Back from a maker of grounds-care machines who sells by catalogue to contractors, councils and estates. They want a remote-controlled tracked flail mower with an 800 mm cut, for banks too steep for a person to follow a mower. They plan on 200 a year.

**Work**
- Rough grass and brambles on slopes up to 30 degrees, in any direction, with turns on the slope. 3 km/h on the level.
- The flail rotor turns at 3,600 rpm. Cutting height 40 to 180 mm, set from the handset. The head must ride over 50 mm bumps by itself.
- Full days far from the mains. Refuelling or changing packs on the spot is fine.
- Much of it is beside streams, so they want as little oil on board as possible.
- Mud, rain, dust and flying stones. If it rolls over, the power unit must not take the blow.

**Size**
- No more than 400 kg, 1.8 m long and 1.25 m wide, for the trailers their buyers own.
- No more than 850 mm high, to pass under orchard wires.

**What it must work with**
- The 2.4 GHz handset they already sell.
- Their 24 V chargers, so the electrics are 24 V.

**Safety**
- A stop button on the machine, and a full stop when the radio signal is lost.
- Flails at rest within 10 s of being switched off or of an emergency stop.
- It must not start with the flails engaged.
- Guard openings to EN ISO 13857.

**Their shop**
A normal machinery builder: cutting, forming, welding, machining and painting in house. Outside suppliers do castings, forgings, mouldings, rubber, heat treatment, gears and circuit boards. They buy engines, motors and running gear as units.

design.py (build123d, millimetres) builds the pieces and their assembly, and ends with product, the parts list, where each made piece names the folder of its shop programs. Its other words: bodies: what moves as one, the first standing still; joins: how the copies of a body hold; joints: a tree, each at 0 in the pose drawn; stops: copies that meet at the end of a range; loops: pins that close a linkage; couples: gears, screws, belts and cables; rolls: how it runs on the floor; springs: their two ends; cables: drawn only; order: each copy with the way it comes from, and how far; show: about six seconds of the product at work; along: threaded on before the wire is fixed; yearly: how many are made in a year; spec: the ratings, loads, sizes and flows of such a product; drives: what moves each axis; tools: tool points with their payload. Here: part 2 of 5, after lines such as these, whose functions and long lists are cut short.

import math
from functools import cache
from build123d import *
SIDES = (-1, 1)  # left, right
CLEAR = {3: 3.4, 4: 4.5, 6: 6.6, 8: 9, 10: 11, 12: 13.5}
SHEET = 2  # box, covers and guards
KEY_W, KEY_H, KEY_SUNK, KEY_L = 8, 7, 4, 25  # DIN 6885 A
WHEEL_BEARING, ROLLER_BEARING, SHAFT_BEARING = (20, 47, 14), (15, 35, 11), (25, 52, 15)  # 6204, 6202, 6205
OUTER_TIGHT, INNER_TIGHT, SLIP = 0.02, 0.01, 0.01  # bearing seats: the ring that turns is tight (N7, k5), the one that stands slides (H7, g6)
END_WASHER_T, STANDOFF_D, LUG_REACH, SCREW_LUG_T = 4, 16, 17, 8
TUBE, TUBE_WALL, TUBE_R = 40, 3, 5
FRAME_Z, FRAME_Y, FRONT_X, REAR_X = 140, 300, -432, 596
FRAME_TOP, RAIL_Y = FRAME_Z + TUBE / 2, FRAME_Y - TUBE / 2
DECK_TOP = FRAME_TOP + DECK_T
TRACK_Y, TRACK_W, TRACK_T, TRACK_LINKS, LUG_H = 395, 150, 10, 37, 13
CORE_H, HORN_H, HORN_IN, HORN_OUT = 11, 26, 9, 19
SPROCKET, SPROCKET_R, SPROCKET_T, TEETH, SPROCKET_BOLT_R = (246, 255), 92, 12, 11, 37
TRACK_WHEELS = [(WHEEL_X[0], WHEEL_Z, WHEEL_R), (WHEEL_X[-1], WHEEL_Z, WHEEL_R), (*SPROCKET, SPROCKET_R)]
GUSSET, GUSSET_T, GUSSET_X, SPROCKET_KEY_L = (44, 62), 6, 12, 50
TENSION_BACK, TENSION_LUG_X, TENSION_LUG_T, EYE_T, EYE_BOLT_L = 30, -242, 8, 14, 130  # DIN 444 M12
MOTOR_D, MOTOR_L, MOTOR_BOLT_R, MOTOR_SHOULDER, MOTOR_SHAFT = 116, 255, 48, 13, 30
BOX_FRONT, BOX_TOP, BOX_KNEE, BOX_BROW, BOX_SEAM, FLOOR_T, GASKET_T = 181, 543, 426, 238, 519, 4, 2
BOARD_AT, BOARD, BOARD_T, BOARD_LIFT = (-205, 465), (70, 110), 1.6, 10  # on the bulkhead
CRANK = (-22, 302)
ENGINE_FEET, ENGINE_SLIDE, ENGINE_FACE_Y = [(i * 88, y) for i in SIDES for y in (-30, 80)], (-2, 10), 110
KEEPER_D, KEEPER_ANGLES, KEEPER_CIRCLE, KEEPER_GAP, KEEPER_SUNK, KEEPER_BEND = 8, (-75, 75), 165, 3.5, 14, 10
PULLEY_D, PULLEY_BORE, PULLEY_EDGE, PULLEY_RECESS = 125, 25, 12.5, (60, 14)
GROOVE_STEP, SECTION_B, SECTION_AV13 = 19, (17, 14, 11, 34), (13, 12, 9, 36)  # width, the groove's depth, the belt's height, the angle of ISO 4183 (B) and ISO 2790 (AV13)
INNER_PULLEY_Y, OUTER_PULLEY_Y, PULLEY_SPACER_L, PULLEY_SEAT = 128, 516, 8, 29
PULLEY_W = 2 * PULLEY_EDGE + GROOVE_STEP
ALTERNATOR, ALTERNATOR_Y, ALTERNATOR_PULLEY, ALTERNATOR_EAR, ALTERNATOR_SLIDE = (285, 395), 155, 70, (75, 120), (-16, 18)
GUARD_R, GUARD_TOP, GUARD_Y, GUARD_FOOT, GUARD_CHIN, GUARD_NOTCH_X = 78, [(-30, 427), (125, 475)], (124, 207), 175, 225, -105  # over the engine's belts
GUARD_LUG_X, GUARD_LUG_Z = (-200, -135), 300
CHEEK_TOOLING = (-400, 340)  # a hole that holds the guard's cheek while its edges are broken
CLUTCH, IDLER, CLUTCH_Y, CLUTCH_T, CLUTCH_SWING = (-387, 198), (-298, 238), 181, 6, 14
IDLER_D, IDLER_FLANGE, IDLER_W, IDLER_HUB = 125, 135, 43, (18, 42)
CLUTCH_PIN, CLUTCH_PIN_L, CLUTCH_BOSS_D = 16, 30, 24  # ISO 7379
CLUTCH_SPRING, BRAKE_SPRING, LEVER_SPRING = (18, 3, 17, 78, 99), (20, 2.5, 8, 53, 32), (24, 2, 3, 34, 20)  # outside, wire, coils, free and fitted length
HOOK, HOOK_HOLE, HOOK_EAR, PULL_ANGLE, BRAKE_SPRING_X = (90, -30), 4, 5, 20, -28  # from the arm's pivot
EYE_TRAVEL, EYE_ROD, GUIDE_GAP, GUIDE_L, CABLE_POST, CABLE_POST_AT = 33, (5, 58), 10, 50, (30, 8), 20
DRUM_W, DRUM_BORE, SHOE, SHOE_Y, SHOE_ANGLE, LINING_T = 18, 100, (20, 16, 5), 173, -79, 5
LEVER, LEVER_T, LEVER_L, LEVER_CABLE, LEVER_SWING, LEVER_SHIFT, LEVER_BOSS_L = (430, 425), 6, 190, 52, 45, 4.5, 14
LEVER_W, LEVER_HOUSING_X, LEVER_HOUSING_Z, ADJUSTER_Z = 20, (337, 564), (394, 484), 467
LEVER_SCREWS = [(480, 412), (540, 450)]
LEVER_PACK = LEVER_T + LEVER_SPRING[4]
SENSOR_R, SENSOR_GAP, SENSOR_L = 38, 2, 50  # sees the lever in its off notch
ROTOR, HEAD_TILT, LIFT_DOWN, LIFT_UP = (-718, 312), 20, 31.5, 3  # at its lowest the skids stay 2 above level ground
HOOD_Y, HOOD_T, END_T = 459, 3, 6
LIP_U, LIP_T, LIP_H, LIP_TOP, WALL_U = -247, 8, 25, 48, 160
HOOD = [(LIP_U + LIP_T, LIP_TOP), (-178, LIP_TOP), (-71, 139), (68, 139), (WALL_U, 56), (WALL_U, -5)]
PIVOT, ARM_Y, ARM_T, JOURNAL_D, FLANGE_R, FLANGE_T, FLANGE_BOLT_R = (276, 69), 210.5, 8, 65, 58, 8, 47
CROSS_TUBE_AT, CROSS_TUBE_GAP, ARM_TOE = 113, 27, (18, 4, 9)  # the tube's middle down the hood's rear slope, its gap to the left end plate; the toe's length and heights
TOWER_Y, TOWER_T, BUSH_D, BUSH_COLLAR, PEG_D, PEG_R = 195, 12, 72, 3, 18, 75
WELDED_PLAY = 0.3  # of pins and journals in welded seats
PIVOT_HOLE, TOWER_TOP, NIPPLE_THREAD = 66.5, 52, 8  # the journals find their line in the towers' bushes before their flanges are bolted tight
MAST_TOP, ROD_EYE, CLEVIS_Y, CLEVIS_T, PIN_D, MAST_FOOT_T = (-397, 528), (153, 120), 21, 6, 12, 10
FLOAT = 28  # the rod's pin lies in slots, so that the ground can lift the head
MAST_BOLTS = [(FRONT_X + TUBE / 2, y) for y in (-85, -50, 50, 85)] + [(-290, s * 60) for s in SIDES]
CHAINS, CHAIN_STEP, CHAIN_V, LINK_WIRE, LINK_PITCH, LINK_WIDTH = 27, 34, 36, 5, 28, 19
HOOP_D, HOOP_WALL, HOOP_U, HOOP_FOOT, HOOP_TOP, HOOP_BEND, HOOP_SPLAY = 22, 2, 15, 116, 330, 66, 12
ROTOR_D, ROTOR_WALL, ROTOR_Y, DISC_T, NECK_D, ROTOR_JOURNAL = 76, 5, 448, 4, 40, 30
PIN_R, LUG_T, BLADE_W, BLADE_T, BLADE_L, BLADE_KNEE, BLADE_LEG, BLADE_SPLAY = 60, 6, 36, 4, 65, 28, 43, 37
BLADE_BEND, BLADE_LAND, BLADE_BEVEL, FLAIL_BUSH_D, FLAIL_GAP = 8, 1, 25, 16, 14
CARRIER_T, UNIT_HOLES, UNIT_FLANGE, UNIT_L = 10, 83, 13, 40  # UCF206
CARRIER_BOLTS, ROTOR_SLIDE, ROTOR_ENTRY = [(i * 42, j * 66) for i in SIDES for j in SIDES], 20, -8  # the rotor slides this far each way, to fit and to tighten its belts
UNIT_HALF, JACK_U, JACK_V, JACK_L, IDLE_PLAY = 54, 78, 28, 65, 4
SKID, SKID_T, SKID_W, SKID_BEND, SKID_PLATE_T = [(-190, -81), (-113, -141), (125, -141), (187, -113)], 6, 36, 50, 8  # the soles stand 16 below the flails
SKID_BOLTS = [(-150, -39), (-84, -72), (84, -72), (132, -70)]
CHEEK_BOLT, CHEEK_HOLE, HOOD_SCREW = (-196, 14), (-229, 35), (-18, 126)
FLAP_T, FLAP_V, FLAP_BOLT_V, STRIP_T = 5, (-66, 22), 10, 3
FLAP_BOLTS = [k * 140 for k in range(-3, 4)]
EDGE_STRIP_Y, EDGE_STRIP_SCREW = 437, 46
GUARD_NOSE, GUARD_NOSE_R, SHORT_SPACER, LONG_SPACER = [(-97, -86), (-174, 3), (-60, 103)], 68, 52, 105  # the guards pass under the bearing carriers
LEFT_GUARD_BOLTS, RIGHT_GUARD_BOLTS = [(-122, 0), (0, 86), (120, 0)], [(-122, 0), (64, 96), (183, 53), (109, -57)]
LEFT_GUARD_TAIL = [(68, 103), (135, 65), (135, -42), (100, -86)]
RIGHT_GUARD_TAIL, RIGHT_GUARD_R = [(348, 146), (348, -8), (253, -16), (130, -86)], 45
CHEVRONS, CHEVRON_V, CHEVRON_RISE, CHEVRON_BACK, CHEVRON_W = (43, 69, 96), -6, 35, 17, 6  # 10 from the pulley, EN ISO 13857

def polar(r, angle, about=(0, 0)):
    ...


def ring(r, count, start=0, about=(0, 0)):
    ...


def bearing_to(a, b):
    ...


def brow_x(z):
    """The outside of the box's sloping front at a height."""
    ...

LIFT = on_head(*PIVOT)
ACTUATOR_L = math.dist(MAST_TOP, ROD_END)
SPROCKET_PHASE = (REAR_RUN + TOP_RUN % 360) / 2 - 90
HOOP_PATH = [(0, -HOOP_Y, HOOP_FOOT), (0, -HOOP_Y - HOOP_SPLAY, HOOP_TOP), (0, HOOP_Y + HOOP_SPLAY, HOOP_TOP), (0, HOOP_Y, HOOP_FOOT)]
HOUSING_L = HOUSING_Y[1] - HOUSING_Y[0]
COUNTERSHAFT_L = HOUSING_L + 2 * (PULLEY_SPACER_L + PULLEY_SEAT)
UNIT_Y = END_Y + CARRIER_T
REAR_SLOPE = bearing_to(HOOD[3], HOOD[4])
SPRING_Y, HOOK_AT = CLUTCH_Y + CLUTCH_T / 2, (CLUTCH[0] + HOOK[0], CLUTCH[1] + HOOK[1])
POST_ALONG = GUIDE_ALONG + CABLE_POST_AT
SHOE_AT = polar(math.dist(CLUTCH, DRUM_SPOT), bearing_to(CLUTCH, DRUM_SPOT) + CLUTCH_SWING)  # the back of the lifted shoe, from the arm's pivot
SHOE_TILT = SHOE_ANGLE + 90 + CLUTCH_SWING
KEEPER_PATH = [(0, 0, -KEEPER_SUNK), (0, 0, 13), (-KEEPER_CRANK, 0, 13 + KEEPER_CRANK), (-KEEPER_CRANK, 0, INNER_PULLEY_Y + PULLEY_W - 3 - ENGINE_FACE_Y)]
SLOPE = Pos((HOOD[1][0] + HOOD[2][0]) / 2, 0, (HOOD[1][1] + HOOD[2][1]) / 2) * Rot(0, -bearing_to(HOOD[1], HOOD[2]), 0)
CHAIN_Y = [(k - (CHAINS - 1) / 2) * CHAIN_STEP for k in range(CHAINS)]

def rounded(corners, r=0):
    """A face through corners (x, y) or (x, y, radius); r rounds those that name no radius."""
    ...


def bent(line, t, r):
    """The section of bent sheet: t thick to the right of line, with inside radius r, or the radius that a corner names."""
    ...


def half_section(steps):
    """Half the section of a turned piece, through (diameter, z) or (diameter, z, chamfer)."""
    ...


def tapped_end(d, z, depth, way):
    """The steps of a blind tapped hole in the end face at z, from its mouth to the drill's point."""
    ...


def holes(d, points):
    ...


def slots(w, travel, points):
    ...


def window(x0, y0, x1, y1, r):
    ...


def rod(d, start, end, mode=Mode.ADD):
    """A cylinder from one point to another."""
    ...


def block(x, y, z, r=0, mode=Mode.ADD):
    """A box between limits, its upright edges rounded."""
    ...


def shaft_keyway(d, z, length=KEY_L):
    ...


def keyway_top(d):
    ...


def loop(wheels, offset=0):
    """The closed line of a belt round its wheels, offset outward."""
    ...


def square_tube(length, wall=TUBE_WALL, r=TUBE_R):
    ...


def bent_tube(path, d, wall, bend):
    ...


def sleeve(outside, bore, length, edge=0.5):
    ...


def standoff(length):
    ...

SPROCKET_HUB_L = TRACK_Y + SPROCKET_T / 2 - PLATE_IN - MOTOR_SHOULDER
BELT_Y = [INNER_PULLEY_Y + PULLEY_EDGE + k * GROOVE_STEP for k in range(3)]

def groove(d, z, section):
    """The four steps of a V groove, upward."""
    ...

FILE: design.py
def pulley(*sections, drum=0):
    width, (recess, deep) = 2 * PULLEY_EDGE + (len(sections) - 1) * GROOVE_STEP, PULLEY_RECESS
    grooves = [step for k, section in enumerate(sections) for step in groove(PULLEY_D, PULLEY_EDGE + k * GROOVE_STEP, section)]
    back = [(DRUM_BORE, 0), (DRUM_BORE, -drum, 1)] if drum else []
    with BuildPart() as part:
        revolve(half_section([(PULLEY_BORE, 0, 0.5), *back, (PULLEY_D, -drum, 1), *grooves, (PULLEY_D, width, 1), (recess, width, 1), (recess, width - deep), (PULLEY_BORE, width - deep, 0.5)]), Axis.Z)
        block((0, keyway_top(PULLEY_BORE)), (-KEY_W / 2, KEY_W / 2), (0, width), mode=Mode.SUBTRACT)
    return part.part


def make_belt_pulley():
    return pulley(SECTION_B, SECTION_B)


def make_brake_pulley():
    return pulley(SECTION_B, SECTION_B, drum=DRUM_W)


def make_engine_pulley():
    return pulley(SECTION_B, SECTION_B, SECTION_AV13)


def make_belt_keeper():  # keeps the slack belts in their grooves; turning its crank sets the gap
    with BuildPart() as keeper:
        with BuildLine() as line:
            FilletPolyline(*KEEPER_PATH, radius=KEEPER_BEND)
        with BuildSketch(Plane(KEEPER_PATH[0])):
            Circle(KEEPER_D / 2)
        sweep(path=line.wire())
    return keeper.part


def pulley_seat(start):
    """The steps of a shaft's end that takes a pulley, from its root to the point of its tapped hole."""
    return [(PULLEY_BORE - 0.02, start), (PULLEY_BORE - 0.02, start + PULLEY_SEAT, 1), *tapped_end(10, start + PULLEY_SEAT, 24, -1)]


COUNTERSHAFT_KEYS = [s * (COUNTERSHAFT_L - PULLEY_SEAT) / 2 for s in SIDES]


def make_countershaft():
    shoulder = HOUSING_L / 2 - SHAFT_BEARING[2]
    side = [(30, shoulder), (SHAFT_BEARING[0] + INNER_TIGHT, shoulder), (SHAFT_BEARING[0] + INNER_TIGHT, HOUSING_L / 2 + 2), *pulley_seat(HOUSING_L / 2 + PULLEY_SPACER_L)]
    with BuildPart() as shaft:
        revolve(half_section(side + [(d, -z, *c) for d, z, *c in side[::-1]]), Axis.Z)
        for z in COUNTERSHAFT_KEYS:
            shaft_keyway(PULLEY_BORE, z)
    return shaft.part


def make_countershaft_housing():  # its inner end is the head's right journal
    _, bore, width = SHAFT_BEARING
    seat = bore + SLIP
    with BuildPart() as housing:
        revolve(half_section([(45, width), (seat, width), (seat, 0, 0.5), (JOURNAL_D - WELDED_PLAY, 0, 1), (JOURNAL_D - WELDED_PLAY, 52), (JOURNAL_D, 53), (JOURNAL_D, HOUSING_L, 1),
                              (seat, HOUSING_L, 0.5), (seat, HOUSING_L - width - 0.4), (45, HOUSING_L - width - 0.4)]), Axis.Z)
    return housing.part


TRUNNION_L = 48


def make_trunnion():
    with BuildPart() as trunnion:
        revolve(half_section([(45, 0, 1), (JOURNAL_D - WELDED_PLAY, 0, 1), (JOURNAL_D - WELDED_PLAY, 28), (JOURNAL_D, 29), (JOURNAL_D, TRUNNION_L, 1), (45, TRUNNION_L, 1)]), Axis.Z)
    return trunnion.part


def pivot_ring(bore):
    with BuildPart() as flange:
        with BuildSketch():
            Circle(FLANGE_R + 2)
            holes(bore, [(0, 0)])
            holes(CLEAR[8] + 1, ring(FLANGE_BOLT_R, 4, 45))
        extrude(amount=FLANGE_T)
    return flange.part


def make_pivot_flange():
    return pivot_ring(JOURNAL_D + WELDED_PLAY)


COLLAR_BORE = JOURNAL_D - WELDED_PLAY + 0.05


def make_arm_collar():  # carries the right lift arm on its journal
    return pivot_ring(COLLAR_BORE)


def make_pulley_spacer():
    return sleeve(33, SHAFT_BEARING[0] + 0.2, PULLEY_SPACER_L)


GUARD_RISE = bearing_to(LIFT, GUARD_TOP[0]) - math.degrees(math.asin(GUARD_R / math.dist(LIFT, GUARD_TOP[0])))
GUARD_CORNER = (LIFT[0] - GUARD_R, LIFT[1] + GUARD_R * math.tan(math.radians(45 - GUARD_RISE / 2)))
GUARD_END, CHEEK_END = (brow_x(GUARD_TOP[1][1]) - 4, GUARD_TOP[1][1]), -170
GUARD_BOLTS = [(GUARD_LUG_X[0], DECK_TOP + LUG_REACH), (GUARD_LUG_X[1], DECK_TOP + LUG_REACH), (BOX_FRONT - LUG_REACH, GUARD_LUG_Z)]


def guard_roof(x):
    """The top of the engine belts' guard, ahead of its first bend."""
    return (x, GUARD_CORNER[1] + (x - GUARD_CORNER[0]) * math.tan(math.radians(GUARD_RISE)))


def make_belt_guard_band():
    (inner, outer), ramp = GUARD_Y, bearing_to(*GUARD_TOP)
    with BuildPart() as band:
        extrude(Plane.XZ.offset(-inner) * bent([(GUARD_CORNER[0], GUARD_CHIN), (*GUARD_CORNER, GUARD_R - SHEET), *GUARD_TOP, GUARD_END], SHEET, SHEET), outer - inner, dir=(0, 1, 0))
        for (x, z), slope, length, (y0, y1) in (  # it lifts past the tank and the muffler, and lets the grease gun by
                (guard_roof(CHEEK_END), GUARD_RISE, 400, (0, inner + 4)), (polar(42, ramp, GUARD_TOP[0]), ramp, 400, (0, inner + 14)), (guard_roof(LIFT[0] - 10), GUARD_RISE, 20, (outer - 14, outer))):
            with BuildSketch(Plane(Pos(x, y0, z) * Rot(0, -slope, 0))):
                Rectangle(length, y1 - y0, align=Align.MIN)
            extrude(amount=60, both=True, mode=Mode.SUBTRACT)
    return band.part


def make_belt_guard_face():  # its front edge follows the pivot tower
    x, z = LIFT
    back = BOX_FRONT - 4
    with BuildPart() as face:
        with BuildSketch():
            add(rounded([(x + 92, GUARD_FOOT, 4), (back, GUARD_FOOT, 4), (back, BOX_KNEE, 4), GUARD_END, (*GUARD_TOP[1], 4), (*GUARD_TOP[0], 2), guard_roof(x + 12), (x + 12, z + 68, 2),
                         (x + 68, z + 50, 45), (x + 68, z - 25, 10), (x + 92, z - 45, 10)]))
            holes(CLEAR[8], GUARD_BOLTS[1:])
            window(GUARD_NOTCH_X - 6, FRAME_TOP, GUARD_NOTCH_X + 6, 254, 5)  # drops over the clutch cable
        extrude(amount=SHEET)
    return face.part


def make_belt_guard_cheek():  # closes the inner side as far as the crankcase
    with BuildPart() as cheek:
        with BuildSketch():
            add(rounded([(GUARD_CORNER[0], GUARD_CHIN, 2), (LIFT[0] - 10, GUARD_FOOT, 10), (CHEEK_END, GUARD_FOOT, 4), guard_roof(CHEEK_END), (*GUARD_CORNER, GUARD_R)]))
            holes(CLEAR[8], GUARD_BOLTS[:1])
            holes(CLEAR[4], [CHEEK_TOOLING])
        extrude(amount=SHEET)
    return cheek.part


def make_clutch_boss():  # greased at assembly
    return sleeve(CLUTCH_BOSS_D, CLUTCH_PIN + 0.1, CLUTCH_PIN_L - 0.5)


def make_clutch_arm():  # the idler and the clutch spring's ear behind its pivot; the brake shoe and the brake spring's tongue ahead of it
    x, z = IDLER[0] - CLUTCH[0], IDLER[1] - CLUTCH[1]
    seat, tongue = FRAME_TOP + BRAKE_SPRING[4] - CLUTCH[1], 6.5
    toe, heel = (polar(s * SHOE[0] / 2, SHOE_TILT, SHOE_AT) for s in SIDES)
    ear = [(*polar(side, PULL_ANGLE + 90, polar(along, PULL_ANGLE, HOOK)), r) for along, side, r in ((-22, -HOOK_EAR, 6), (HOOK_EAR, -HOOK_EAR, HOOK_EAR), (HOOK_EAR, HOOK_EAR, HOOK_EAR), (-10, HOOK_EAR, 3))]
    with BuildPart() as arm:
        with BuildSketch():
            add(rounded([toe, (toe[0], seat, 2), (BRAKE_SPRING_X - tongue, seat), (BRAKE_SPRING_X - tongue, seat - 8, 3), (BRAKE_SPRING_X + tongue, seat - 8, 3), (BRAKE_SPRING_X + tongue, seat), (-17.5, seat),
                         (-14, -19, 10), (28, -19, 10), *ear, (84, 2, 20), (x + 24, z, 14), (x, z + 22, 14), (0, 20, 20), (-16, 12, 4), heel]))
            holes(CLUTCH_BOSS_D + WELDED_PLAY, [(0, 0)])
            holes(12.5, [(x, z)])
            holes(HOOK_HOLE, [HOOK])
        extrude(amount=CLUTCH_T)
    return arm.part


def make_brake_shoe():
    with BuildPart() as shoe:
        Box(*SHOE, align=(Align.CENTER, Align.MIN, Align.MIN))
    return shoe.part


POST_TOP, POST_TILT = 15, math.tan(math.radians(PULL_ANGLE))
POST_DROP = (polar(POST_ALONG, PULL_ANGLE, HOOK_AT)[1] - DECK_TOP) / math.cos(math.radians(PULL_ANGLE))


def make_cable_post():  # flat bar, mitred so that it stands square to the pull
    wide, t = CABLE_POST
    with BuildPart() as post:
        with BuildSketch(Plane.YZ):
            add(rounded([(-POST_DROP, 0), (POST_TOP, 0), (POST_TOP, t), (-POST_DROP - t * POST_TILT, t)]))
        extrude(amount=wide / 2, both=True)
        rod(CLEAR[10], (0, 0, 0), (0, 0, t), Mode.SUBTRACT)
    return post.part


def coil(size):
    outside, wire, _, _, fitted = size
    with BuildPart() as spring:
        with BuildSketch():
            Circle(outside / 2)
            Circle(outside / 2 - wire, mode=Mode.SUBTRACT)
        extrude(amount=fitted)
    return spring.part


def make_clutch_spring():  # 300 N, which keeps 120 N in the belts' slack runs
    return coil(CLUTCH_SPRING)


def make_brake_spring():  # 130 N with the shoe on the drum
    return coil(BRAKE_SPRING)


def make_lever_spring():  # presses the lever sideways into its notch
    return coil(LEVER_SPRING)


def make_lever_boss():
    end = LEVER_BOSS_L + LEVER_PACK
    with BuildPart() as boss:
        revolve(half_section([(0, 0), (40, 0, 0.5), (40, LEVER_BOSS_L, 0.5), (15.9, LEVER_BOSS_L), (15.9, end, 0.5), *tapped_end(10, end, 18, -1)]), Axis.Z)
    return boss.part


def make_clutch_lever():  # loose on its pin, so that the hand can rock it out of a notch; that is drawn as a slide
    half = LEVER_W / 2
    with BuildPart() as lever:
        with BuildSketch():
            Circle(22)
            add(rounded([(-half, 0), (half, 0), (half, LEVER_L, 4), (-half, LEVER_L, 4)]))
            holes(16.5, [(0, 0)])
            holes(6, [(0, LEVER_CABLE)])
        extrude(amount=LEVER_T)
    return lever.part


def make_lever_housing():
    (front, rear), (bottom, top), outer, turn, step = LEVER_HOUSING_X, LEVER_HOUSING_Z, SHORT_SPACER + SHEET, 2 * SHEET, 440
    rise, lean, half = top - LEVER[1], math.tan(math.radians(LEVER_SWING)), LEVER_W / 2
    across_off = half / math.cos(math.radians(LEVER_SWING))
    off = (LEVER[0] - rise * lean - across_off, LEVER[0] - (rise - SHEET) * lean + across_off + 0.5)
    on = (LEVER[0] - half - 0.5, LEVER[0] + half)
    notch, tooth, lane = LEVER_BOSS_L - 0.5, LEVER_BOSS_L + LEVER_SHIFT - 0.5, LEVER_BOSS_L + LEVER_SHIFT + LEVER_T
    with BuildPart() as housing:
        extrude(Plane.YZ.offset(front + turn) * bent([(1, top), (outer, top), (outer, bottom)], SHEET, SHEET), rear - front - 2 * turn, dir=(1, 0, 0))
        extrude(Plane.XZ.offset(-1) * bent([(front, step), (front, top), (rear, top), (rear, bottom)], SHEET, SHEET), outer - turn - 3, dir=(0, 1, 0))
        block((front + turn, 400), (SHORT_SPACER, outer), (bottom, step), mode=Mode.SUBTRACT)
        with BuildSketch(Plane.XY.offset(top)):  # the gate, with a notch for off and one for on
            Polygon((off[0], notch), (off[1], notch), (off[1], tooth), (on[0], tooth), (on[0], notch), (on[1], notch), (on[1], lane), (off[0], lane), align=None)
        extrude(amount=-SHEET, mode=Mode.SUBTRACT)
        for x, z in LEVER_SCREWS:
            rod(CLEAR[8], (x, SHORT_SPACER, z), (x, outer, z), Mode.SUBTRACT)
        rod(10.5, (front, LEVER_BOSS_L + LEVER_T / 2, ADJUSTER_Z), (front + SHEET, LEVER_BOSS_L + LEVER_T / 2, ADJUSTER_Z), Mode.SUBTRACT)
    return housing.part


# ---------------------------------------------------------------- lift

def make_mast_foot():
    with BuildPart() as foot:
        with BuildSketch():
            add(rounded([(FRONT_X + 4, -102), (-385, -102), (-272, -76), (-272, 76), (-385, 102), (FRONT_X + 4, 102)], 8))
            holes(CLEAR[10], MAST_BOLTS)
        extrude(amount=MAST_FOOT_T)
    return foot.part


def make_mast_cheek():
    (x, z), foot = MAST_TOP, DECK_TOP + MAST_FOOT_T
    with BuildPart() as cheek:
        with BuildSketch():
            add(rounded([(-420, foot), (-285, foot), (-348, z - 30, 60), (x + 4, z + 26, 20), (x - 28, z + 2, 18), (-398, z - 70, 50)]))
            holes(PIN_D + 0.5, [MAST_TOP])
            add(rounded([(-392, foot + 30), (-320, foot + 30), (-364, 410), (-380, 410)], 7), mode=Mode.SUBTRACT)
        extrude(amount=CLEVIS_T)
    return cheek.part


CLIP_GROOVE = (9, 2 * (CLEVIS_Y + CLEVIS_T) + 0.5, 1.15)  # DIN 6799: diameter, place, width


def make_clevis_pin():
    d, (root, z, width) = PIN_D - 0.1, CLIP_GROOVE
    with BuildPart() as pin:
        revolve(half_section([(0, -3), (18, -3, 0.5), (18, 0), (d, 0), (d, z), (root, z), (root, z + width), (d, z + width), (d, z + 4.5, 1), (0, z + 4.5)]), Axis.Z)
    return pin.part


# ---------------------------------------------------------------- head

EDGE_SCREWS = [SLOPE * Pos(i * EDGE_STRIP_SCREW, s * EDGE_STRIP_Y) for s in SIDES for i in SIDES]


def make_hood_skin():
    with BuildPart() as skin:
        extrude(Plane.XZ * bent(HOOD, HOOD_T, HOOD_T), HOOD_Y, both=True)
        for y in FLAP_BOLTS:
            rod(CLEAR[6], (WALL_U - HOOD_T, y, FLAP_BOLT_V), (WALL_U, y, FLAP_BOLT_V), Mode.SUBTRACT)
        for place in EDGE_SCREWS:
            rod(CLEAR[6], place.position, (place * Pos(0, 0, -HOOD_T)).position, Mode.SUBTRACT)
    return skin.part


def end_plate(rear):
    """The hood's end with the given rear edge; the rotor comes up through the gap, and slides in the slots."""
    half, foot = NECK_D / 2 + 2, -90
    with BuildSketch() as plate:
        add(rounded([(LIP_U, LIP_TOP - LIP_H), (-208, -1), (-134, -73, 20), (-98, foot, 20), (ROTOR_ENTRY - half, foot), (ROTOR_ENTRY - half, 0), (ROTOR_ENTRY + half, 0), (ROTOR_ENTRY + half, foot), (135, -87, 15),
                     (165, -62, 15), *rear, (70, 143, 8), (-72, 143, 4), (-181, LIP_TOP + 3, 4), (LIP_U, LIP_TOP + 3)], 2))
        window(-ROTOR_SLIDE - half, -half, ROTOR_SLIDE + half, half, 10)
        slots(CLEAR[10], 2 * ROTOR_SLIDE, [(u, v) for u, v in CARRIER_BOLTS if v > 0])
        for u, v in CARRIER_BOLTS[::2]:  # the lower slots open into the gap
            slots(CLEAR[10], abs(u) + ROTOR_SLIDE, [((u + math.copysign(ROTOR_SLIDE, u)) / 2, v)])
        holes(CLEAR[8], [*SKID_BOLTS, CHEEK_BOLT, HOOD_SCREW])
    return plate.sketch


def make_left_end_plate():
    with BuildPart() as plate:
        extrude(end_plate([(172, -30, 15), (168, 88, 10), (124, 98, 10)]), END_T)
    return plate.part


def make_right_end_plate():
    with BuildPart() as plate:
        with BuildSketch():
            add(end_plate([*right_guard_tail(RIGHT_GUARD_R, 0)[2::-1], (120, 122, 30)]))  # its tail carries the countershaft and closes the guard's inner side
            holes(PIVOT_HOLE, [PIVOT])
            holes(8, ring(FLANGE_BOLT_R, 4, 45, PIVOT))
        extrude(amount=END_T)
    return plate.part


def on_rear_slope(along):
    return polar(along, REAR_SLOPE, HOOD[3])


def make_cross_tube():  # ties the arms, the lugs and the right end plate together, and keeps the open hood from twisting
    return square_tube(2 * HOOD_Y - CROSS_TUBE_GAP)


def cross_tube_notch():
    with Locations(on_rear_slope(CROSS_TUBE_AT)):
        RectangleRounded(TUBE + 2 * WELDED_PLAY, 2 * TUBE, TUBE_R, rotation=REAR_SLOPE, mode=Mode.SUBTRACT)


def make_lift_arm():  # it straddles the cross tube, and its toe reaches over the hood's top fold
    (u, v), (fold, top), (toe, toe_tip, toe_root) = PIVOT, HOOD[3], ARM_TOE
    peg, tip, spare = HEAD_TILT - 90, PEG_R + 14, math.degrees(math.asin(PEG_D / 2 / PEG_R))
    low, high = peg - LIFT_DOWN - spare, peg + LIFT_UP + spare  # the two ears meet the stop peg
    with BuildPart() as arm:
        with BuildSketch():
            add(rounded([(fold - toe, top), HOOD[3], HOOD[4], (WALL_U, 30), (195, 30, 10), (*polar(tip, low - 20, PIVOT), 4), (*polar(tip, low, PIVOT), 2), polar(62, low, PIVOT), polar(62, high, PIVOT),
                         (*polar(tip, high, PIVOT), 2), (*polar(tip, high + 20, PIVOT), 4), (u + 62, v + 5, 30), (u + 45, v + 62, 45), (fold, top + toe_root, 20), (fold - toe, top + toe_tip, 2)]))
            cross_tube_notch()
            holes(PIVOT_HOLE, [PIVOT])
            holes(8, ring(FLANGE_BOLT_R, 4, 45, PIVOT))
        extrude(amount=ARM_T)
    return arm.part


def make_actuator_lug():  # the head hangs in the upper end of the slot
    with BuildPart() as lug:
        with BuildSketch():
            add(rounded([on_rear_slope(20), on_rear_slope(118), (*polar(25, REAR_SLOPE + 45, ROD_EYE), 14), (*polar(25, REAR_SLOPE + 135, ROD_EYE), 14)]))
            cross_tube_notch()
            with Locations(polar(FLOAT / 2, REAR_SLOPE - 90, ROD_EYE)):
                SlotCenterToCenter(FLOAT - 0.6, PIN_D + 0.5, rotation=REAR_SLOPE - 90, mode=Mode.SUBTRACT)
        extrude(amount=CLEVIS_T)
    return lug.part


def make_chain_bar():
    with BuildPart() as bar:
        block((0, LIP_T), (-HOOD_Y, HOOD_Y), (-LIP_H / 2, LIP_H / 2))
        with BuildSketch(Plane.YZ):
            with Locations(*[(y, CHAIN_V - LIP_TOP + LIP_H / 2) for y in CHAIN_Y]):
                Circle(4)
        extrude(amount=LIP_T, mode=Mode.SUBTRACT)
    return bar.part


def make_screen_hoop():
    return bent_tube(HOOP_PATH, HOOP_D, HOOP_WALL, HOOP_BEND)


def make_visor_cheek():
    with BuildPart() as cheek:
        with BuildSketch():
            add(rounded([(LIP_U, LIP_TOP + 3), (LIP_U, LIP_TOP - LIP_H), (-203, -4, 12), (-181, 8, 12), (-183, LIP_TOP + 3)], 2))
            holes(CLEAR[8], [CHEEK_BOLT, CHEEK_HOLE])
        extrude(amount=STRIP_T)
    return cheek.part


def make_edge_strip():
    with BuildPart() as strip:
        with BuildSketch():
            RectangleRounded(2 * EDGE_STRIP_SCREW + 26, 24, 3)
            holes(CLEAR[6], ring(EDGE_STRIP_SCREW, 2))
        extrude(amount=STRIP_T)
    return strip.part


def make_rear_flap():
    with BuildPart() as flap:
        with BuildSketch():
            add(rounded([(2 - HOOD_Y, FLAP_V[0]), (HOOD_Y - 2, FLAP_V[0]), (HOOD_Y - 2, FLAP_V[1]), (2 - HOOD_Y, FLAP_V[1])], 4))
            holes(CLEAR[6], [(y, FLAP_BOLT_V) for y in FLAP_BOLTS])
        extrude(amount=FLAP_T)
    return flap.part


def make_flap_strip():
    with BuildPart() as strip:
        with BuildSketch():
            RectangleRounded(2 * FLAP_BOLTS[-1] + 40, 24, 3)
            holes(CLEAR[6], [(y, 0) for y in FLAP_BOLTS])
        extrude(amount=STRIP_T)
    return strip.part


def make_bearing_carrier():
    with BuildPart() as carrier:
        with BuildSketch():
            add(rounded([(-55, -80), (55, -80), (55, 80), (34, 80), (28, 75), (-28, 75), (-34, 80), (-55, 80)], 6))
            holes(NECK_D + 10, [(0, 0)])
            holes(10, ring(UNIT_HOLES / math.sqrt(2), 4, 45))
            holes(CLEAR[10], CARRIER_BOLTS)
        extrude(amount=CARRIER_T)
    return carrier.part


SKID_NOSE, SKID_TAIL = bearing_to(SKID[0], SKID[1]), bearing_to(SKID[2], SKID[3])


def make_skid_runner():
    with BuildPart() as runner:
        extrude(Plane.XZ * bent(SKID[::-1], SKID_T, SKID_BEND), SKID_W / 2, both=True)
        fillet([e for e in runner.edges() if abs(e.length - SKID_T) < 1e-4 and e.center().X < 0], 12)
    return runner.part


def make_skid_plate():  # fills the gap between runner and end plate against stones, and stays below the carrier's nuts
    front, rear = [(u - SKID_T * math.tan(math.radians(way / 2)), v + SKID_T) for (u, v), way in zip(SKID[1:3], (SKID_NOSE, SKID_TAIL))]
    with BuildPart() as plate:
        with BuildSketch():
            add(rounded([(*front, SKID_BEND), (*rear, SKID_BEND), polar(36, SKID_TAIL, rear), (156, -59, 8), (73, -59, 8), (73, -80), (-73, -80), (-73, -61, 8), (-95, -61, 10), (-140, -28, 10), (-180, -16, 8),
                         polar(-90, SKID_NOSE, front)]))
            holes(8, SKID_BOLTS)
        extrude(amount=SKID_PLATE_T)
    return plate.part


def guard_face(rear, bolts, chevrons=()):
    with BuildPart() as face:
        with BuildSketch():
            add(rounded([GUARD_NOSE[2], (*GUARD_NOSE[1], GUARD_NOSE_R), GUARD_NOSE[0], *rear]))
            holes(CLEAR[8], bolts)
            for s in SIDES:
                for u in chevrons:
                    for way in SIDES:
                        SlotCenterPoint((s * (u - CHEVRON_BACK / 2), CHEVRON_V + way * CHEVRON_RISE / 2), (s * u, CHEVRON_V), CHEVRON_W, mode=Mode.SUBTRACT)
        extrude(amount=SHEET)
    return face.part


def make_left_guard_face():
    return guard_face([(*corner, 2 * SHEET) for corner in LEFT_GUARD_TAIL[::-1]], LEFT_GUARD_BOLTS)  # without slots, since the bearing's sleeve turns 2 behind it

def right_guard_tail(round_r, sharp_r):
    return [(*corner, r) for corner, r in zip(RIGHT_GUARD_TAIL, (round_r, round_r, SHEET, sharp_r))]


def make_right_guard_face():
    return guard_face(right_guard_tail(RIGHT_GUARD_R, 2 * SHEET)[::-1], RIGHT_GUARD_BOLTS, CHEVRONS)


def make_left_guard_band():
    with BuildPart() as band:
        extrude(bent(GUARD_NOSE, SHEET, GUARD_NOSE_R - SHEET), SHORT_SPACER - 1)
    return band.part


def make_left_guard_pan():  # closes the top, the rear and the underside
    (low_u, low_v), _, (top_u, top_v) = GUARD_NOSE
    with BuildPart() as pan:
        extrude(bent([(top_u + 4, top_v), *LEFT_GUARD_TAIL, (low_u + 4, low_v)], SHEET, SHEET), SHORT_SPACER - 1)
    return pan.part


def guard_seam(back):
    """A point on the right guard's top edge, ahead of its rear corner."""
    return polar(back, bearing_to(RIGHT_GUARD_TAIL[0], GUARD_NOSE[2]), RIGHT_GUARD_TAIL[0])


def make_right_guard_band():
    with BuildPart() as band:
        extrude(bent([*GUARD_NOSE[:2], (*GUARD_NOSE[2], SHEET), guard_seam(76)], SHEET, GUARD_NOSE_R - SHEET), LONG_SPACER - 1)
    return band.part


def make_right_guard_pan():  # closes the rear and the underside
    with BuildPart() as pan:
        extrude(bent([guard_seam(75), *right_guard_tail(RIGHT_GUARD_R - SHEET, SHEET), polar(4, bearing_to(GUARD_NOSE[0], RIGHT_GUARD_TAIL[-1]), GUARD_NOSE[0])], SHEET, SHEET), LONG_SPACER - 1)
    return pan.part


def make_short_spacer():
    return standoff(SHORT_SPACER)


def make_long_spacer():
    return standoff(LONG_SPACER)


# ---------------------------------------------------------------- rotor

def make_rotor_tube():  # the welded rotor is spin-balanced; its small weights aren't drawn
    with BuildPart() as tube:
        with BuildSketch():
            Circle(ROTOR_D / 2)
            Circle(ROTOR_D / 2 - ROTOR_WALL, mode=Mode.SUBTRACT)
        extrude(amount=ROTOR_Y, both=True)
    return tube.part


def stub_root(play=0):
    """What both stub shafts share: the plug in the tube, the neck and the root of the journal, whose shoulder stays short of the bearing by play."""
    plug, shoulder = ROTOR_D - 2 * ROTOR_WALL - 0.4, UNIT_Y + 2 - ROTOR_Y - play
    return [(0, -30), (plug, -30, 1.5), (plug, 0), (NECK_D, 0), (NECK_D, shoulder, 0.5), (ROTOR_JOURNAL - 0.02, shoulder)]


DRIVE_STUB_KEY = OUTER_PULLEY_Y - ROTOR_Y + PULLEY_SEAT / 2


def make_drive_stub():
    with BuildPart() as stub:
        revolve(half_section([*stub_root(), (ROTOR_JOURNAL - 0.02, OUTER_PULLEY_Y - ROTOR_Y, 0.3), *pulley_seat(OUTER_PULLEY_Y - ROTOR_Y)]), Axis.Z)
        shaft_keyway(PULLEY_BORE, DRIVE_STUB_KEY)
    return stub.part


def make_idle_stub():
    end = UNIT_Y + UNIT_L - 1 - ROTOR_Y
    with BuildPart() as stub:
        revolve(half_section([*stub_root(IDLE_PLAY), (ROTOR_JOURNAL - 0.02, end, 1), (0, end)]), Axis.Z)
    return stub.part


def make_rotor_disc():
    with BuildPart() as disc:
        with BuildSketch():
            Circle(63)
            holes(NECK_D + 0.3, [(0, 0)])
        extrude(amount=DISC_T)
    return disc.part


def make_flail_lug():
    with BuildPart() as lug:
        with BuildSketch():
            add(rounded([(-22, 20), (22, 20), (15, PIN_R + 16, 14), (-15, PIN_R + 16, 14)]))
            holes(ROTOR_D, [(0, 0)])
            holes(10.5, [(0, PIN_R)])
        extrude(amount=LUG_T)
    return lug.part


def make_flail_bush():  # its lugs are welded 0.3 further apart, and the bolt draws them in
    return sleeve(FLAIL_BUSH_D, 10.5, FLAIL_GAP, 0.3)


def bevel_edges(start, end):
    """Grinds both edges of a blade, so that it can be turned round when blunt."""
    run = BLADE_T / math.tan(math.radians(BLADE_BEVEL))
    for s in SIDES:
        edge = s * BLADE_W / 2
        extrude(Plane.XZ.offset(-start) * rounded([(edge, BLADE_LAND), (edge, BLADE_LAND + BLADE_T), (edge - s * run, BLADE_LAND + BLADE_T)]), end - start, dir=(0, 1, 0), mode=Mode.SUBTRACT)


def make_straight_blade():
    half = BLADE_W / 2
    with BuildPart() as blade:
        with BuildSketch():
            add(rounded([(-half, -half, half), (half, -half, half), (half, BLADE_L), (-half, BLADE_L)]))
            holes(FLAIL_BUSH_D + 0.6, [(0, 0)])
        extrude(amount=BLADE_T)
        bevel_edges(BLADE_KNEE, BLADE_L)
    return blade.part


def make_bent_blade():
    half = BLADE_W / 2
    shank = Plane(Rot(BLADE_SPLAY, 0, 0) * Pos(0, -BLADE_KNEE, 0))
    with BuildPart() as blade:
        extrude(Plane.YZ * bent([(BLADE_LEG, 0), (0, 0), polar(BLADE_KNEE, 180 + BLADE_SPLAY)], BLADE_T, BLADE_BEND), half, both=True)
        with BuildSketch(shank):
            Circle(half)
        extrude(amount=BLADE_T)
        with BuildSketch(shank):
            Circle(FLAIL_BUSH_D / 2 + 0.3)
        extrude(amount=BLADE_T, mode=Mode.SUBTRACT)
        bevel_edges(-BLADE_KNEE / 2, BLADE_LEG)
    return blade.part


# ---------------------------------------------------------------- standard parts

HEX = {3: (5.5, 2, 2.4, 4), 4: (7, 2.8, 3.2, 5), 6: (10, 4, 5.2, 7), 8: (13, 5.3, 6.8, 9.2), 10: (16, 6.4, 8.4, 11.4), 12: (18, 7.5, 10.8, 14.4), 16: (24, 10, 8, 8)}  # flats, head, nut, lock nut


def hexagon(flats, low, high):
    extrude(Pos(0, 0, low) * rounded(ring(flats / math.sqrt(3), 6)), high - low, dir=(0, 0, 1))


@cache
def hex_bolt(d, length, flange=0):
    with BuildPart() as bolt:
        revolve(half_section([(0, -length), (d, -length, 0.6), (d, 0), (0, 0)]), Axis.Z)
        hexagon(HEX[d][0], 0, HEX[d][1] + 2.7 * bool(flange))
        if flange:
            revolve(half_section([(0, 0), (flange, 0), (flange, 1.2), (HEX[d][0] - 1, 2.7), (0, 2.7)]), Axis.Z)
    return bolt.part


@cache
def button_screw(d, length):
    head, high, key = {3: (5.7, 1.65, 2), 4: (7.6, 2.2, 2.5), 6: (10.5, 3.3, 4), 8: (14, 4.4, 5)}[d]
    with BuildPart() as screw:
        revolve(half_section([(0, -length), (d, -length, d / 12), (d, 0), (head, 0), (head, 0.15 * high), (0.9 * head, 0.45 * high), (0.7 * head, 0.8 * high), (0.45 * head, high), (0, high)]), Axis.Z)
        extrude(Pos(0, 0, high) * rounded(ring(key / math.sqrt(3), 6)), 0.6 * high, dir=(0, 0, -1), mode=Mode.SUBTRACT)
    return screw.part


@cache
def nut(d, lock=False):
    flats, _, high, locked = HEX[d]
    with BuildPart() as part:
        hexagon(flats, 0, high)
        if lock:
            revolve(half_section([(0, high), (0.94 * flats, high), (0.8 * flats, locked), (0, locked)]), Axis.Z)
        rod(d, (0, 0, 0), (0, 0, locked), Mode.SUBTRACT)
    return part.part


@cache
def washer(bore, outside, t):
    with BuildPart() as part:
        revolve(half_section([(bore, 0), (outside, 0), (outside, t), (bore, t)]), Axis.Z)
    return part.part


def inner_ring(size):
    bore, outside, width = size
    return washer(bore, bore + 0.32 * (outside - bore), width)


def outer_ring(size):
    bore, outside, width = size
    return washer(bore + 0.32 * (outside - bore) + 0.1, outside, width)


def make_key(length=KEY_L):
    with BuildPart() as key:
        with BuildSketch(Plane.YZ):
            SlotOverall(length, KEY_W, rotation=90)
        extrude(amount=KEY_H)
    return key.part


def make_flange_nut():
    with BuildPart() as part:
        add(nut(10, True))
        revolve(half_section([(10, 0), (21.8, 0), (21.8, 1.5), (15, 3), (10, 3)]), Axis.Z)
    return part.part


def thin_nut(d, flats, high):
    with BuildPart() as part:
        hexagon(flats, 0, high)
        rod(d, (0, 0, 0), (0, 0, high), Mode.SUBTRACT)
    return part.part


def make_clutch_pin():
    with BuildPart() as screw:
        revolve(half_section([(0, -CLUTCH_PIN_L - 18), (12, -CLUTCH_PIN_L - 18, 0.6), (12, -CLUTCH_PIN_L), (CLUTCH_PIN - 0.02, -CLUTCH_PIN_L), (CLUTCH_PIN - 0.02, 0), (24, 0), (24, 11, 1), (0, 11)]), Axis.Z)
        extrude(Pos(0, 0, 11) * rounded(ring(8 / math.sqrt(3), 6)), 6, dir=(0, 0, -1), mode=Mode.SUBTRACT)
    return screw.part


def make_grease_nipple():
    with BuildPart() as nipple:
        revolve(half_section([(0, -5.5), (6, -5.5, 0.5), (6, 0), (4.6, 0), (4.6, 6), (6.5, 7.5), (6.5, 8.5), (4, 10.5), (0, 10.5)]), Axis.Z)
        hexagon(7, 0, 3)
    return nipple.part


def make_pin_clip():
    with BuildPart() as clip:
        with BuildSketch():
            Circle(18.5 / 2)
            holes(CLIP_GROOVE[0], [(0, 0)])
            add(rounded([(0, -3.8), (10, -4.6), (10, 4.6), (0, 3.8)]), mode=Mode.SUBTRACT)
        extrude(amount=1.1)
    return clip.part


def make_tension_screw():
    with BuildPart() as screw:
        Cylinder(12.5, EYE_T, align=(Align.CENTER, Align.CENTER, Align.MIN))
        rod(12, (9, 0, EYE_T / 2), (EYE_BOLT_L, 0, EYE_T / 2))
        rod(12.04, (0, 0, 0), (0, 0, EYE_T), Mode.SUBTRACT)
    return screw.part


def make_tube_plug():
    inside = TUBE / 2 - TUBE_WALL
    with BuildPart() as plug:
        block((-TUBE / 2, TUBE / 2), (-TUBE / 2, TUBE / 2), (0, 3), TUBE_R)
        block((-inside, inside), (-inside, inside), (-14, 0), TUBE_R - TUBE_WALL)
        block((2 - inside, inside - 2), (2 - inside, inside - 2), (-14, 0), 1, Mode.SUBTRACT)
    return plug.part


def make_set_screw():
    with BuildPart() as screw:
        revolve(half_section([(0, -6), (6, -6, 0.6), (6, 0), (0, 0)]), Axis.Z)
        extrude(rounded(ring(3 / math.sqrt(3), 6)), 2.3, dir=(0, 0, -1), mode=Mode.SUBTRACT)
    return screw.part


def make_cable_gland():
    with BuildPart() as gland:
        revolve(half_section([(0, -8), (16, -8), (16, 0), (15.2, 0), (15.2, 5.5), (21, 5.5), (21, 20), (15.2, 25), (0, 25)]), Axis.Z)
        hexagon(19, 0, 3.5)
        rod(10, (0, 0, -8), (0, 0, 25), Mode.SUBTRACT)
    return gland.part


def make_cable_adjuster():
    with BuildPart() as adjuster:
        add(hex_bolt(10, 20))
        rod(5.4, (0, 0, -20), (0, 0, 20), Mode.SUBTRACT)
    return adjuster.part


def make_board_spacer():
    with BuildPart() as spacer:
        hexagon(5.5, 0, BOARD_LIFT)
        rod(3, (0, 0, -8), (0, 0, 0))
        rod(3, (0, 0, 3), (0, 0, BOARD_LIFT), Mode.SUBTRACT)
    return spacer.part


# ---------------------------------------------------------------- bought units

def make_track():
    cord = loop(TRACK_WHEELS, TRACK_T / 2)
    pitch = cord.length / TRACK_LINKS
    start = cord.param_at_point((*polar(SPROCKET_R + TRACK_T / 2, SPROCKET_PHASE, SPROCKET), 0)) * cord.length

    def link(k):
        """The place of link k: x along the track, y across it, z out from its inner face."""
        along = (start + k * pitch) % cord.length / cord.length
        way = cord.tangent_at(along)
        out = Vector(way.Y, -way.X, 0)
        return Location(Plane(cord.position_at(along) - out * TRACK_T / 2, way, out))

    def bedded(k):
        """The place of a lug; on the bends, where it would stand on a corner, it lies deeper."""
        return link(k) * Pos(0, 0, -1 if any(math.dist(tuple(link(k).position)[:2], w[:2]) < w[2] + 0.5 for w in TRACK_WHEELS) else 0)

    def tread(grow, z):
        corners = [(-4, 70), (4, 70), (5, 44), (13, 30), (13, 12), (5, 12), (0, 22), (-5, 12), (-13, 12), (-13, 30), (-5, 44)]
        return Pos(0, 0, z) * rounded([(x + math.copysign(grow, x) * (abs(x) > 5 or y > 40), y + grow * ((y > 60) - (y < 25))) for x, y in corners])

    with BuildPart() as lug:
        loft([tread(5, TRACK_T - 3), tread(0, TRACK_T + LUG_H)], ruled=True)
    with BuildPart() as core:
        extrude(Plane.XZ * rounded([(-9, 2), (9, 2), (7, -CORE_H), (-7, -CORE_H)]), HORN_OUT, both=True)
        for s in SIDES:
            extrude(Plane.XZ.offset(s * (HORN_IN + HORN_OUT) / 2) * rounded([(-7, -CORE_H), (7, -CORE_H), (3, -HORN_H), (-3, -HORN_H)]), (HORN_OUT - HORN_IN) / 2, both=True)
    with BuildPart() as track:
        extrude(Face(loop(TRACK_WHEELS, TRACK_T), [loop(TRACK_WHEELS)]), TRACK_W / 2, both=True)
        add([place * part for k in range(TRACK_LINKS) for place, part in ((link(k), core.part), (bedded(k + 0.25), lug.part), (bedded(k + 0.75) * Rot(0, 0, 180), lug.part))])
    return track.part


def v_belt(wheels, size=SECTION_B):
    wide, _, high, angle = size
    path, floor = loop(wheels), wide / 2 - high * math.tan(math.radians(angle / 2))
    way = path.tangent_at(0)
    with BuildPart() as belt:
        section = Plane(path.position_at(0), (0, 0, 1), way) * rounded([(-wide / 2, 0), (wide / 2, 0), (floor, -high), (-floor, -high)])
        sweep(section, path)
    return belt.part


ENGINE_BELT = [(*LIFT, PULLEY_D / 2), (*IDLER, -IDLER_D / 2), (*CRANK, PULLEY_D / 2)]
ROTOR_BELT = [(0, 0, PULLEY_D / 2), (*PIVOT, PULLEY_D / 2)]
ALTERNATOR_BELT = [(*CRANK, PULLEY_D / 2), (*ALTERNATOR, ALTERNATOR_PULLEY / 2)]


def make_engine_belt():
    return v_belt(ENGINE_BELT)


def make_rotor_belt():
    return v_belt(ROTOR_BELT)


def make_alternator_belt():
    return v_belt(ALTERNATOR_BELT, SECTION_AV13)


IDLER_FACE = CLUTCH_Y - sum(BELT_Y[:2]) / 2  # from the arm to the middle of the belts


def make_clutch_idler():  # as large as the pulleys, since it runs on the belts' backs
    half, bore = IDLER_W / 2, IDLER_HUB[0] + 0.1
    side = [(bore, 8), (46, 8), (46, 2), (IDLER_D - 6, 2), (IDLER_D - 6, half), (IDLER_FLANGE, half), (IDLER_FLANGE, half - 1.5), (IDLER_D, half - 2)]
    with BuildPart() as idler:
        revolve(half_section([(d, IDLER_FACE + z) for d, z in side] + [(d, IDLER_FACE - z) for d, z in side[::-1]]), Axis.Z)
    return idler.part


def make_clutch_idler_hub():
    d, length = IDLER_HUB
    with BuildPart() as hub:
        revolve(half_section([(12.1, 0), (24, 0), (24, IDLER_FACE - 8.1), (d, IDLER_FACE - 8.1), (d, IDLER_FACE + 8.1), (24, IDLER_FACE + 8.1), (24, length), (12.1, length)]), Axis.Z)
    return hub.part


def make_brake_lining():
    with BuildPart() as lining:
        Box(*SHOE[:2], 2 * LINING_T, align=(Align.CENTER, Align.MIN, Align.MIN))
        rod(PULLEY_D, (0, 0, LINING_T + PULLEY_D / 2), (0, SHOE[1], LINING_T + PULLEY_D / 2), Mode.SUBTRACT)
    return lining.part


def make_cable_eye():
    d, length = EYE_ROD
    with BuildPart() as eye:
        rod(2 * HOOK_EAR, (-CLUTCH_T / 2, 0, 0), (CLUTCH_T / 2, 0, 0))
        rod(d - 0.1, (0, 0, 3), (0, 0, length))
        rod(HOOK_HOLE, (-d, 0, 0), (d, 0, 0), Mode.SUBTRACT)
    return eye.part


def make_cable_guide():  # its two nuts set the clutch spring's stretch
    return washer(EYE_ROD[0], 10, GUIDE_L)


def make_lever_sensor():
    with BuildPart() as sensor:
        revolve(half_section([(0, -SENSOR_L), (12, -SENSOR_L, 0.6), (12, 0, 0.6), (0, 0)]), Axis.Z)
    return sensor.part


MOTOR_SHAFT_END = MOTOR_SHOULDER + SPROCKET_HUB_L - 2
MOTOR_KEY = MOTOR_SHAFT_END - 5 - SPROCKET_KEY_L / 2


def make_gearmotor():  # reducer, finned motor and brake
    with BuildPart() as motor:
        revolve(half_section([(0, -MOTOR_L), (100, -MOTOR_L, 6), (100, -215), (110, -215), (110, -205), (98, -205), (98, -105), (MOTOR_D, -105), (MOTOR_D, -90), (110, -90), (110, -22), (MOTOR_D, -22),
                              (MOTOR_D, 0, 1), (60, 0), (60, 4, 0.5), (36.2, 4), (36.2, -40), (0, -40)]), Axis.Z)
        with BuildSketch(Plane.XY.offset(-205)):
            with PolarLocations(51, 20):
                Rectangle(8, 4)
        extrude(amount=100)
        for x, y in ring(MOTOR_BOLT_R, 4, 45):
            rod(10, (x, y, 0), (x, y, -20), Mode.SUBTRACT)
    return motor.part


def make_gearmotor_shaft():
    with BuildPart() as shaft:
        revolve(half_section([(0, -39.9), (36.1, -39.9), (36.1, MOTOR_SHOULDER), (MOTOR_SHAFT - 0.02, MOTOR_SHOULDER), (MOTOR_SHAFT - 0.02, MOTOR_SHAFT_END, 1), *tapped_end(10, MOTOR_SHAFT_END, 24, -1)]), Axis.Z)
        shaft_keyway(MOTOR_SHAFT, MOTOR_KEY, SPROCKET_KEY_L)
    return shaft.part


ENGINE_FOOT = DECK_TOP - CRANK[1]
CLEANER, INTAKE_Z = (7, -226), 236
KEEPER_HOLES = [polar(KEEPER_CIRCLE / 2, angle) for angle in KEEPER_ANGLES]


def make_engine_block():
    """Crankcase, finned cylinder and head, starter and intake pipe, about the crankshaft."""
    with BuildPart() as engine:
        extrude(Plane.XZ.offset(60) * rounded([(-138, -116, 15), (112, -116, 15), (112, 70, 40), (68, 112), (-68, 112), (-138, 60, 40)]), 60 + ENGINE_FACE_Y, dir=(0, 1, 0))
        block((-108, 108), (-55, 100), (ENGINE_FOOT, -110), 10)
        for z in (-100, -74, -20, 6):
            block((-144, -130), (-60, 110), (z, z + 4))
        for y in (-60, -14, 26, 66, 106):
            block((-144, -130), (y, y + 4), (-100, 10))
        block((-52, 52), (-50, 60), (112, 250), 15)
        for z in range(120, 204, 12):
            block((-68, 68), (-60, 72), (z, z + 4), 20)
        block((-68, 56), (-60, 78), (204, 256), 12)
        block((-50, 40), (-20, 70), (256, 296), 18)  # rocker cover
        block((-93, -52), (-40, 50), (160, 190))  # tank bracket
        rod(72, (150, -45, -12), (150, 95, -12))  # starter
        block((100, 135), (-45, 95), (-35, 10))
        rod(34, (-130, -38, -66), (-166, -38, -54))  # oil filler
        rod(70, (0, 110, 0), (0, 118, 0))
        rod(44, (CLEANER[0], -60, INTAKE_Z), (CLEANER[0], -122, INTAKE_Z))
        extrude(Plane.XZ.offset(122) * Pos(CLEANER[0], INTAKE_Z) * rounded([(-56, 0, 12), (0, -36, 25), (56, 0, 12), (0, 36, 25)]), 10, dir=(0, -1, 0))
        for s in SIDES:  # flange nuts
            extrude(Plane.XZ.offset(132) * rounded(ring(7.5, 6, 0, (CLEANER[0] + s * 38, INTAKE_Z))), 7, dir=(0, -1, 0))
        rod(22, (-150, -70, 82), (-150, -70, 128))  # fuel tap and filter
        rod(16, (-150, -70, 92), (-120, -40, 62))
        rod(36.2, (0, 60, 0), (0, 118, 0), Mode.SUBTRACT)
        for x, y in ENGINE_FEET:
            rod(10, (x, y, ENGINE_FOOT), (x, y, ENGINE_FOOT + 24), Mode.SUBTRACT)
        for x, z in KEEPER_HOLES:
            rod(KEEPER_D, (x, ENGINE_FACE_Y, z), (x, ENGINE_FACE_Y - 18, z), Mode.SUBTRACT)
    return engine.part


CRANK_END = PULLEY_W + GROOVE_STEP - PULLEY_RECESS[1] - 1
CRANK_KEY = CRANK_END - 20


def make_crankshaft():
    root = 60.1 - INNER_PULLEY_Y
    with BuildPart() as shaft:
        revolve(half_section([(0, root), (36.1, root), (36.1, 0), (PULLEY_BORE - 0.02, 0), (PULLEY_BORE - 0.02, CRANK_END, 1), *tapped_end(10, CRANK_END, 24, -1)]), Axis.Z)
        shaft_keyway(PULLEY_BORE, CRANK_KEY)
    return shaft.part


def make_fan_cowl():
    with BuildPart() as cowl:
        with BuildSketch(Plane.XZ.offset(60)):
            add(rounded([(-146, -124, 120), (146, -124, 120), (146, 70, 100), (84, 124, 30), (76, 168, 18), (-82, 168, 18), (-90, 114, 30), (-146, 66, 100)]))
        extrude(amount=90)
        fillet(cowl.faces().sort_by(Axis.Y)[0].edges(), 14)
        for z in (126, 142):  # pressed beads on the duct
            extrude(Plane.XZ.offset(150) * rounded([(-30, z), (58, z), (58, z + 8), (-30, z + 8)], 3.5), 3, dir=(0, -1, 0))
    return cowl.part


def make_fan_grille():  # in place of a recoil starter, whose rope would get round the lever's switch
    with BuildPart() as grille:
        revolve(Rot(90, 0, 0) * half_section([(0, 150), (212, 150), (212, 154), (192, 154), (178, 207, 7), (86, 207), (84, 209), (0, 209)]), Axis.Y)
        for xz in ring(101, 4, 45):
            extrude(Plane.XZ.offset(154) * rounded(ring(5, 6, 0, xz)), 4, dir=(0, -1, 0))
        for angle in range(0, 360, 10):  # air slots
            x, z = polar(95, angle)
            rod(6, (x, -162, z), (x * 0.95, -190, z * 0.95), Mode.SUBTRACT)
    return grille.part


TANK_TOP, TANK_CAP = 285, (-156, 0)


def make_fuel_tank():
    with BuildPart() as tank:
        block((-200, -93), (-120, 120), (128, TANK_TOP))
        fillet(tank.edges(), 20)
        extrude(Plane.YZ.offset(-122) * rounded([(-125, 123), (125, 123), (125, TANK_TOP + 9), (-125, TANK_TOP + 9)], 22), 4, dir=(1, 0, 0))  # seam
    return tank.part


def make_fuel_cap():
    with BuildPart() as cap:
        revolve(half_section([(0, 0), (40, 0), (40, 8), (54, 8), (54, 33, 4), (0, 33)]), Axis.Z)
        for x, y in ring(29, 12):
            rod(7, (x, y, 8), (x, y, 33), Mode.SUBTRACT)
    return cap.part


CLEANER_TOP, BOWL_H = 265, 48


def make_air_cleaner():
    with BuildPart() as cleaner:
        revolve(half_section([(0, 110), (108, 110, 8), (108, 190), (120, 190, 2), (120, 204, 2), (114, 204), (114, CLEANER_TOP), (70, CLEANER_TOP), (70, CLEANER_TOP + 22), (12, CLEANER_TOP + 30), (12, CLEANER_TOP + BOWL_H), (0, CLEANER_TOP + BOWL_H)]), Axis.Z)
        rod(46, (0, 40, INTAKE_Z), (0, -132 - CLEANER[1], INTAKE_Z))
        for angle in (-55, 125):  # toggle clips of the dry filter's can
            extrude(Rot(0, 0, angle) * (Plane.XZ * rounded([(50, 150), (63, 156), (66, 196), (62, 208), (50, 208)])), 8, both=True)
        for x, y in ring(36, 14):
            rod(6, (x, y, CLEANER_TOP + 3), (x, y, CLEANER_TOP + 19), Mode.SUBTRACT)
    return cleaner.part


def make_precleaner_bowl():
    return washer(106, 112, BOWL_H)


def make_precleaner_lid():
    with BuildPart() as lid:
        revolve(half_section([(0, 0), (116, 0), (116, 5), (104, 11), (76, 16), (30, 19), (12, 19), (12, 25), (0, 25)]), Axis.Z)
        extrude(Rot(0, 0, -38) * (Plane.XZ * rounded([(-5, 20), (5, 20), (14, 24), (12, 30), (0, 24), (-12, 30), (-14, 24)])), 1.5, both=True)  # wing nut
    return lid.part


def make_muffler():
    x, z = 122, 216
    with BuildPart() as muffler:
        revolve(Pos(x, 0, z) * Rot(-90, 0, 0) * half_section([(0, -80), (104, -80, 6), (104, -70), (116, -70), (116, -64), (108, -64), (108, 118), (118, 118), (118, 126), (100, 126), (96, 134), (64, 134), (60, 130), (0, 130)]), Axis((x, 0, z), (0, 1, 0)))
        with BuildSketch(Plane.XZ.offset(60)):  # heat shield, on four studs
            with Locations((x, z)):
                Circle(61.5)
                Circle(60, mode=Mode.SUBTRACT)
            add(rounded([(x, z), polar(90, 75, (x, z)), polar(110, 125, (x, z)), polar(90, 175, (x, z))]), mode=Mode.INTERSECT)
        extrude(amount=-176)
        for angle in (85, 165):
            for y in (-45, 100):
                rod(10, *[(u, y, v) for u, v in (polar(r, angle, (x, z)) for r in (52, 63))])
        rod(34, (56, 20, 230), (x, 20, 230))
        rod(28, (x, 60, z), (x + 30, 96, z + 60))  # the tail pipe blows up and to the right, clear of the beacon
        rod(24, (x + 25, 90, z + 50), (x + 30, 96, z + 60), Mode.SUBTRACT)
    return muffler.part


def make_dipstick():
    with BuildPart() as stick:
        Cylinder(13, 7, align=(Align.CENTER, Align.CENTER, Align.MIN))
        block((-11, 11), (-2.5, 2.5), (7, 22), 2)
    return stick.part


ALTERNATOR_EARS = ring(ALTERNATOR_EAR[0], 2, -ALTERNATOR_EAR[1])


def make_alternator():
    with BuildPart() as alternator:
        revolve(half_section([(0, -140), (112, -140, 8), (112, -100), (128, -95), (128, -62), (120, -62), (120, -38), (128, -38), (128, -8), (112, 0), (17.2, 0), (17.2, -40), (0, -40)]), Axis.Z)
        with BuildSketch():
            SlotCenterToCenter(2 * ALTERNATOR_EAR[0], 26, rotation=-ALTERNATOR_EAR[1])
            holes(60, [(0, 0)])
            holes(10, ALTERNATOR_EARS)
        extrude(amount=-16)
        for x, y in ring(64, 12):
            rod(12, (x, y, -90), (x, y, -68), Mode.SUBTRACT)
        rod(8, (25, 0, -140), (25, 0, -152))
    return alternator.part


def make_alternator_rotor():
    z = BELT_Y[2] - ALTERNATOR_Y
    with BuildPart() as rotor:
        revolve(half_section([(0, -39.9), (17.1, -39.9), (17.1, z - 11.5), (ALTERNATOR_PULLEY, z - 11.5), *groove(ALTERNATOR_PULLEY, z, SECTION_AV13), (ALTERNATOR_PULLEY, z + 11.5), (0, z + 11.5)]), Axis.Z)
        hexagon(22, z + 11.5, z + 19)
    return rotor.part


ACTUATOR_TUBE = ACTUATOR_L - 28


def make_actuator():
    half = CLEVIS_Y - 0.5
    with BuildPart() as actuator:
        extrude(Plane.XZ * rounded([(-13, -13, 12), (13, -13, 12), (13, 16), (19, 18, 2), (19, 48, 3), (-60, 48, 5), (-60, 18, 8), (-13, 16)]), half, both=True)
        rod(38, (0, 0, 48), (0, 0, ACTUATOR_TUBE))
        rod(38, (-40, 0, 48), (-40, 0, 145))
        rod(22.1, (0, 0, 52), (0, 0, ACTUATOR_TUBE), Mode.SUBTRACT)
        rod(PIN_D, (0, -half, 0), (0, half, 0), Mode.SUBTRACT)
    return actuator.part


def make_actuator_rod():
    half = CLEVIS_Y - 0.5
    with BuildPart() as ram:
        rod(22, (0, 0, 60), (0, 0, ACTUATOR_L))
        rod(26, (0, -half, ACTUATOR_L), (0, half, ACTUATOR_L))
        rod(PIN_D, (0, -half, ACTUATOR_L), (0, half, ACTUATOR_L), Mode.SUBTRACT)
    return ram.part


UNIT_SCREW_Z = UNIT_L - 5
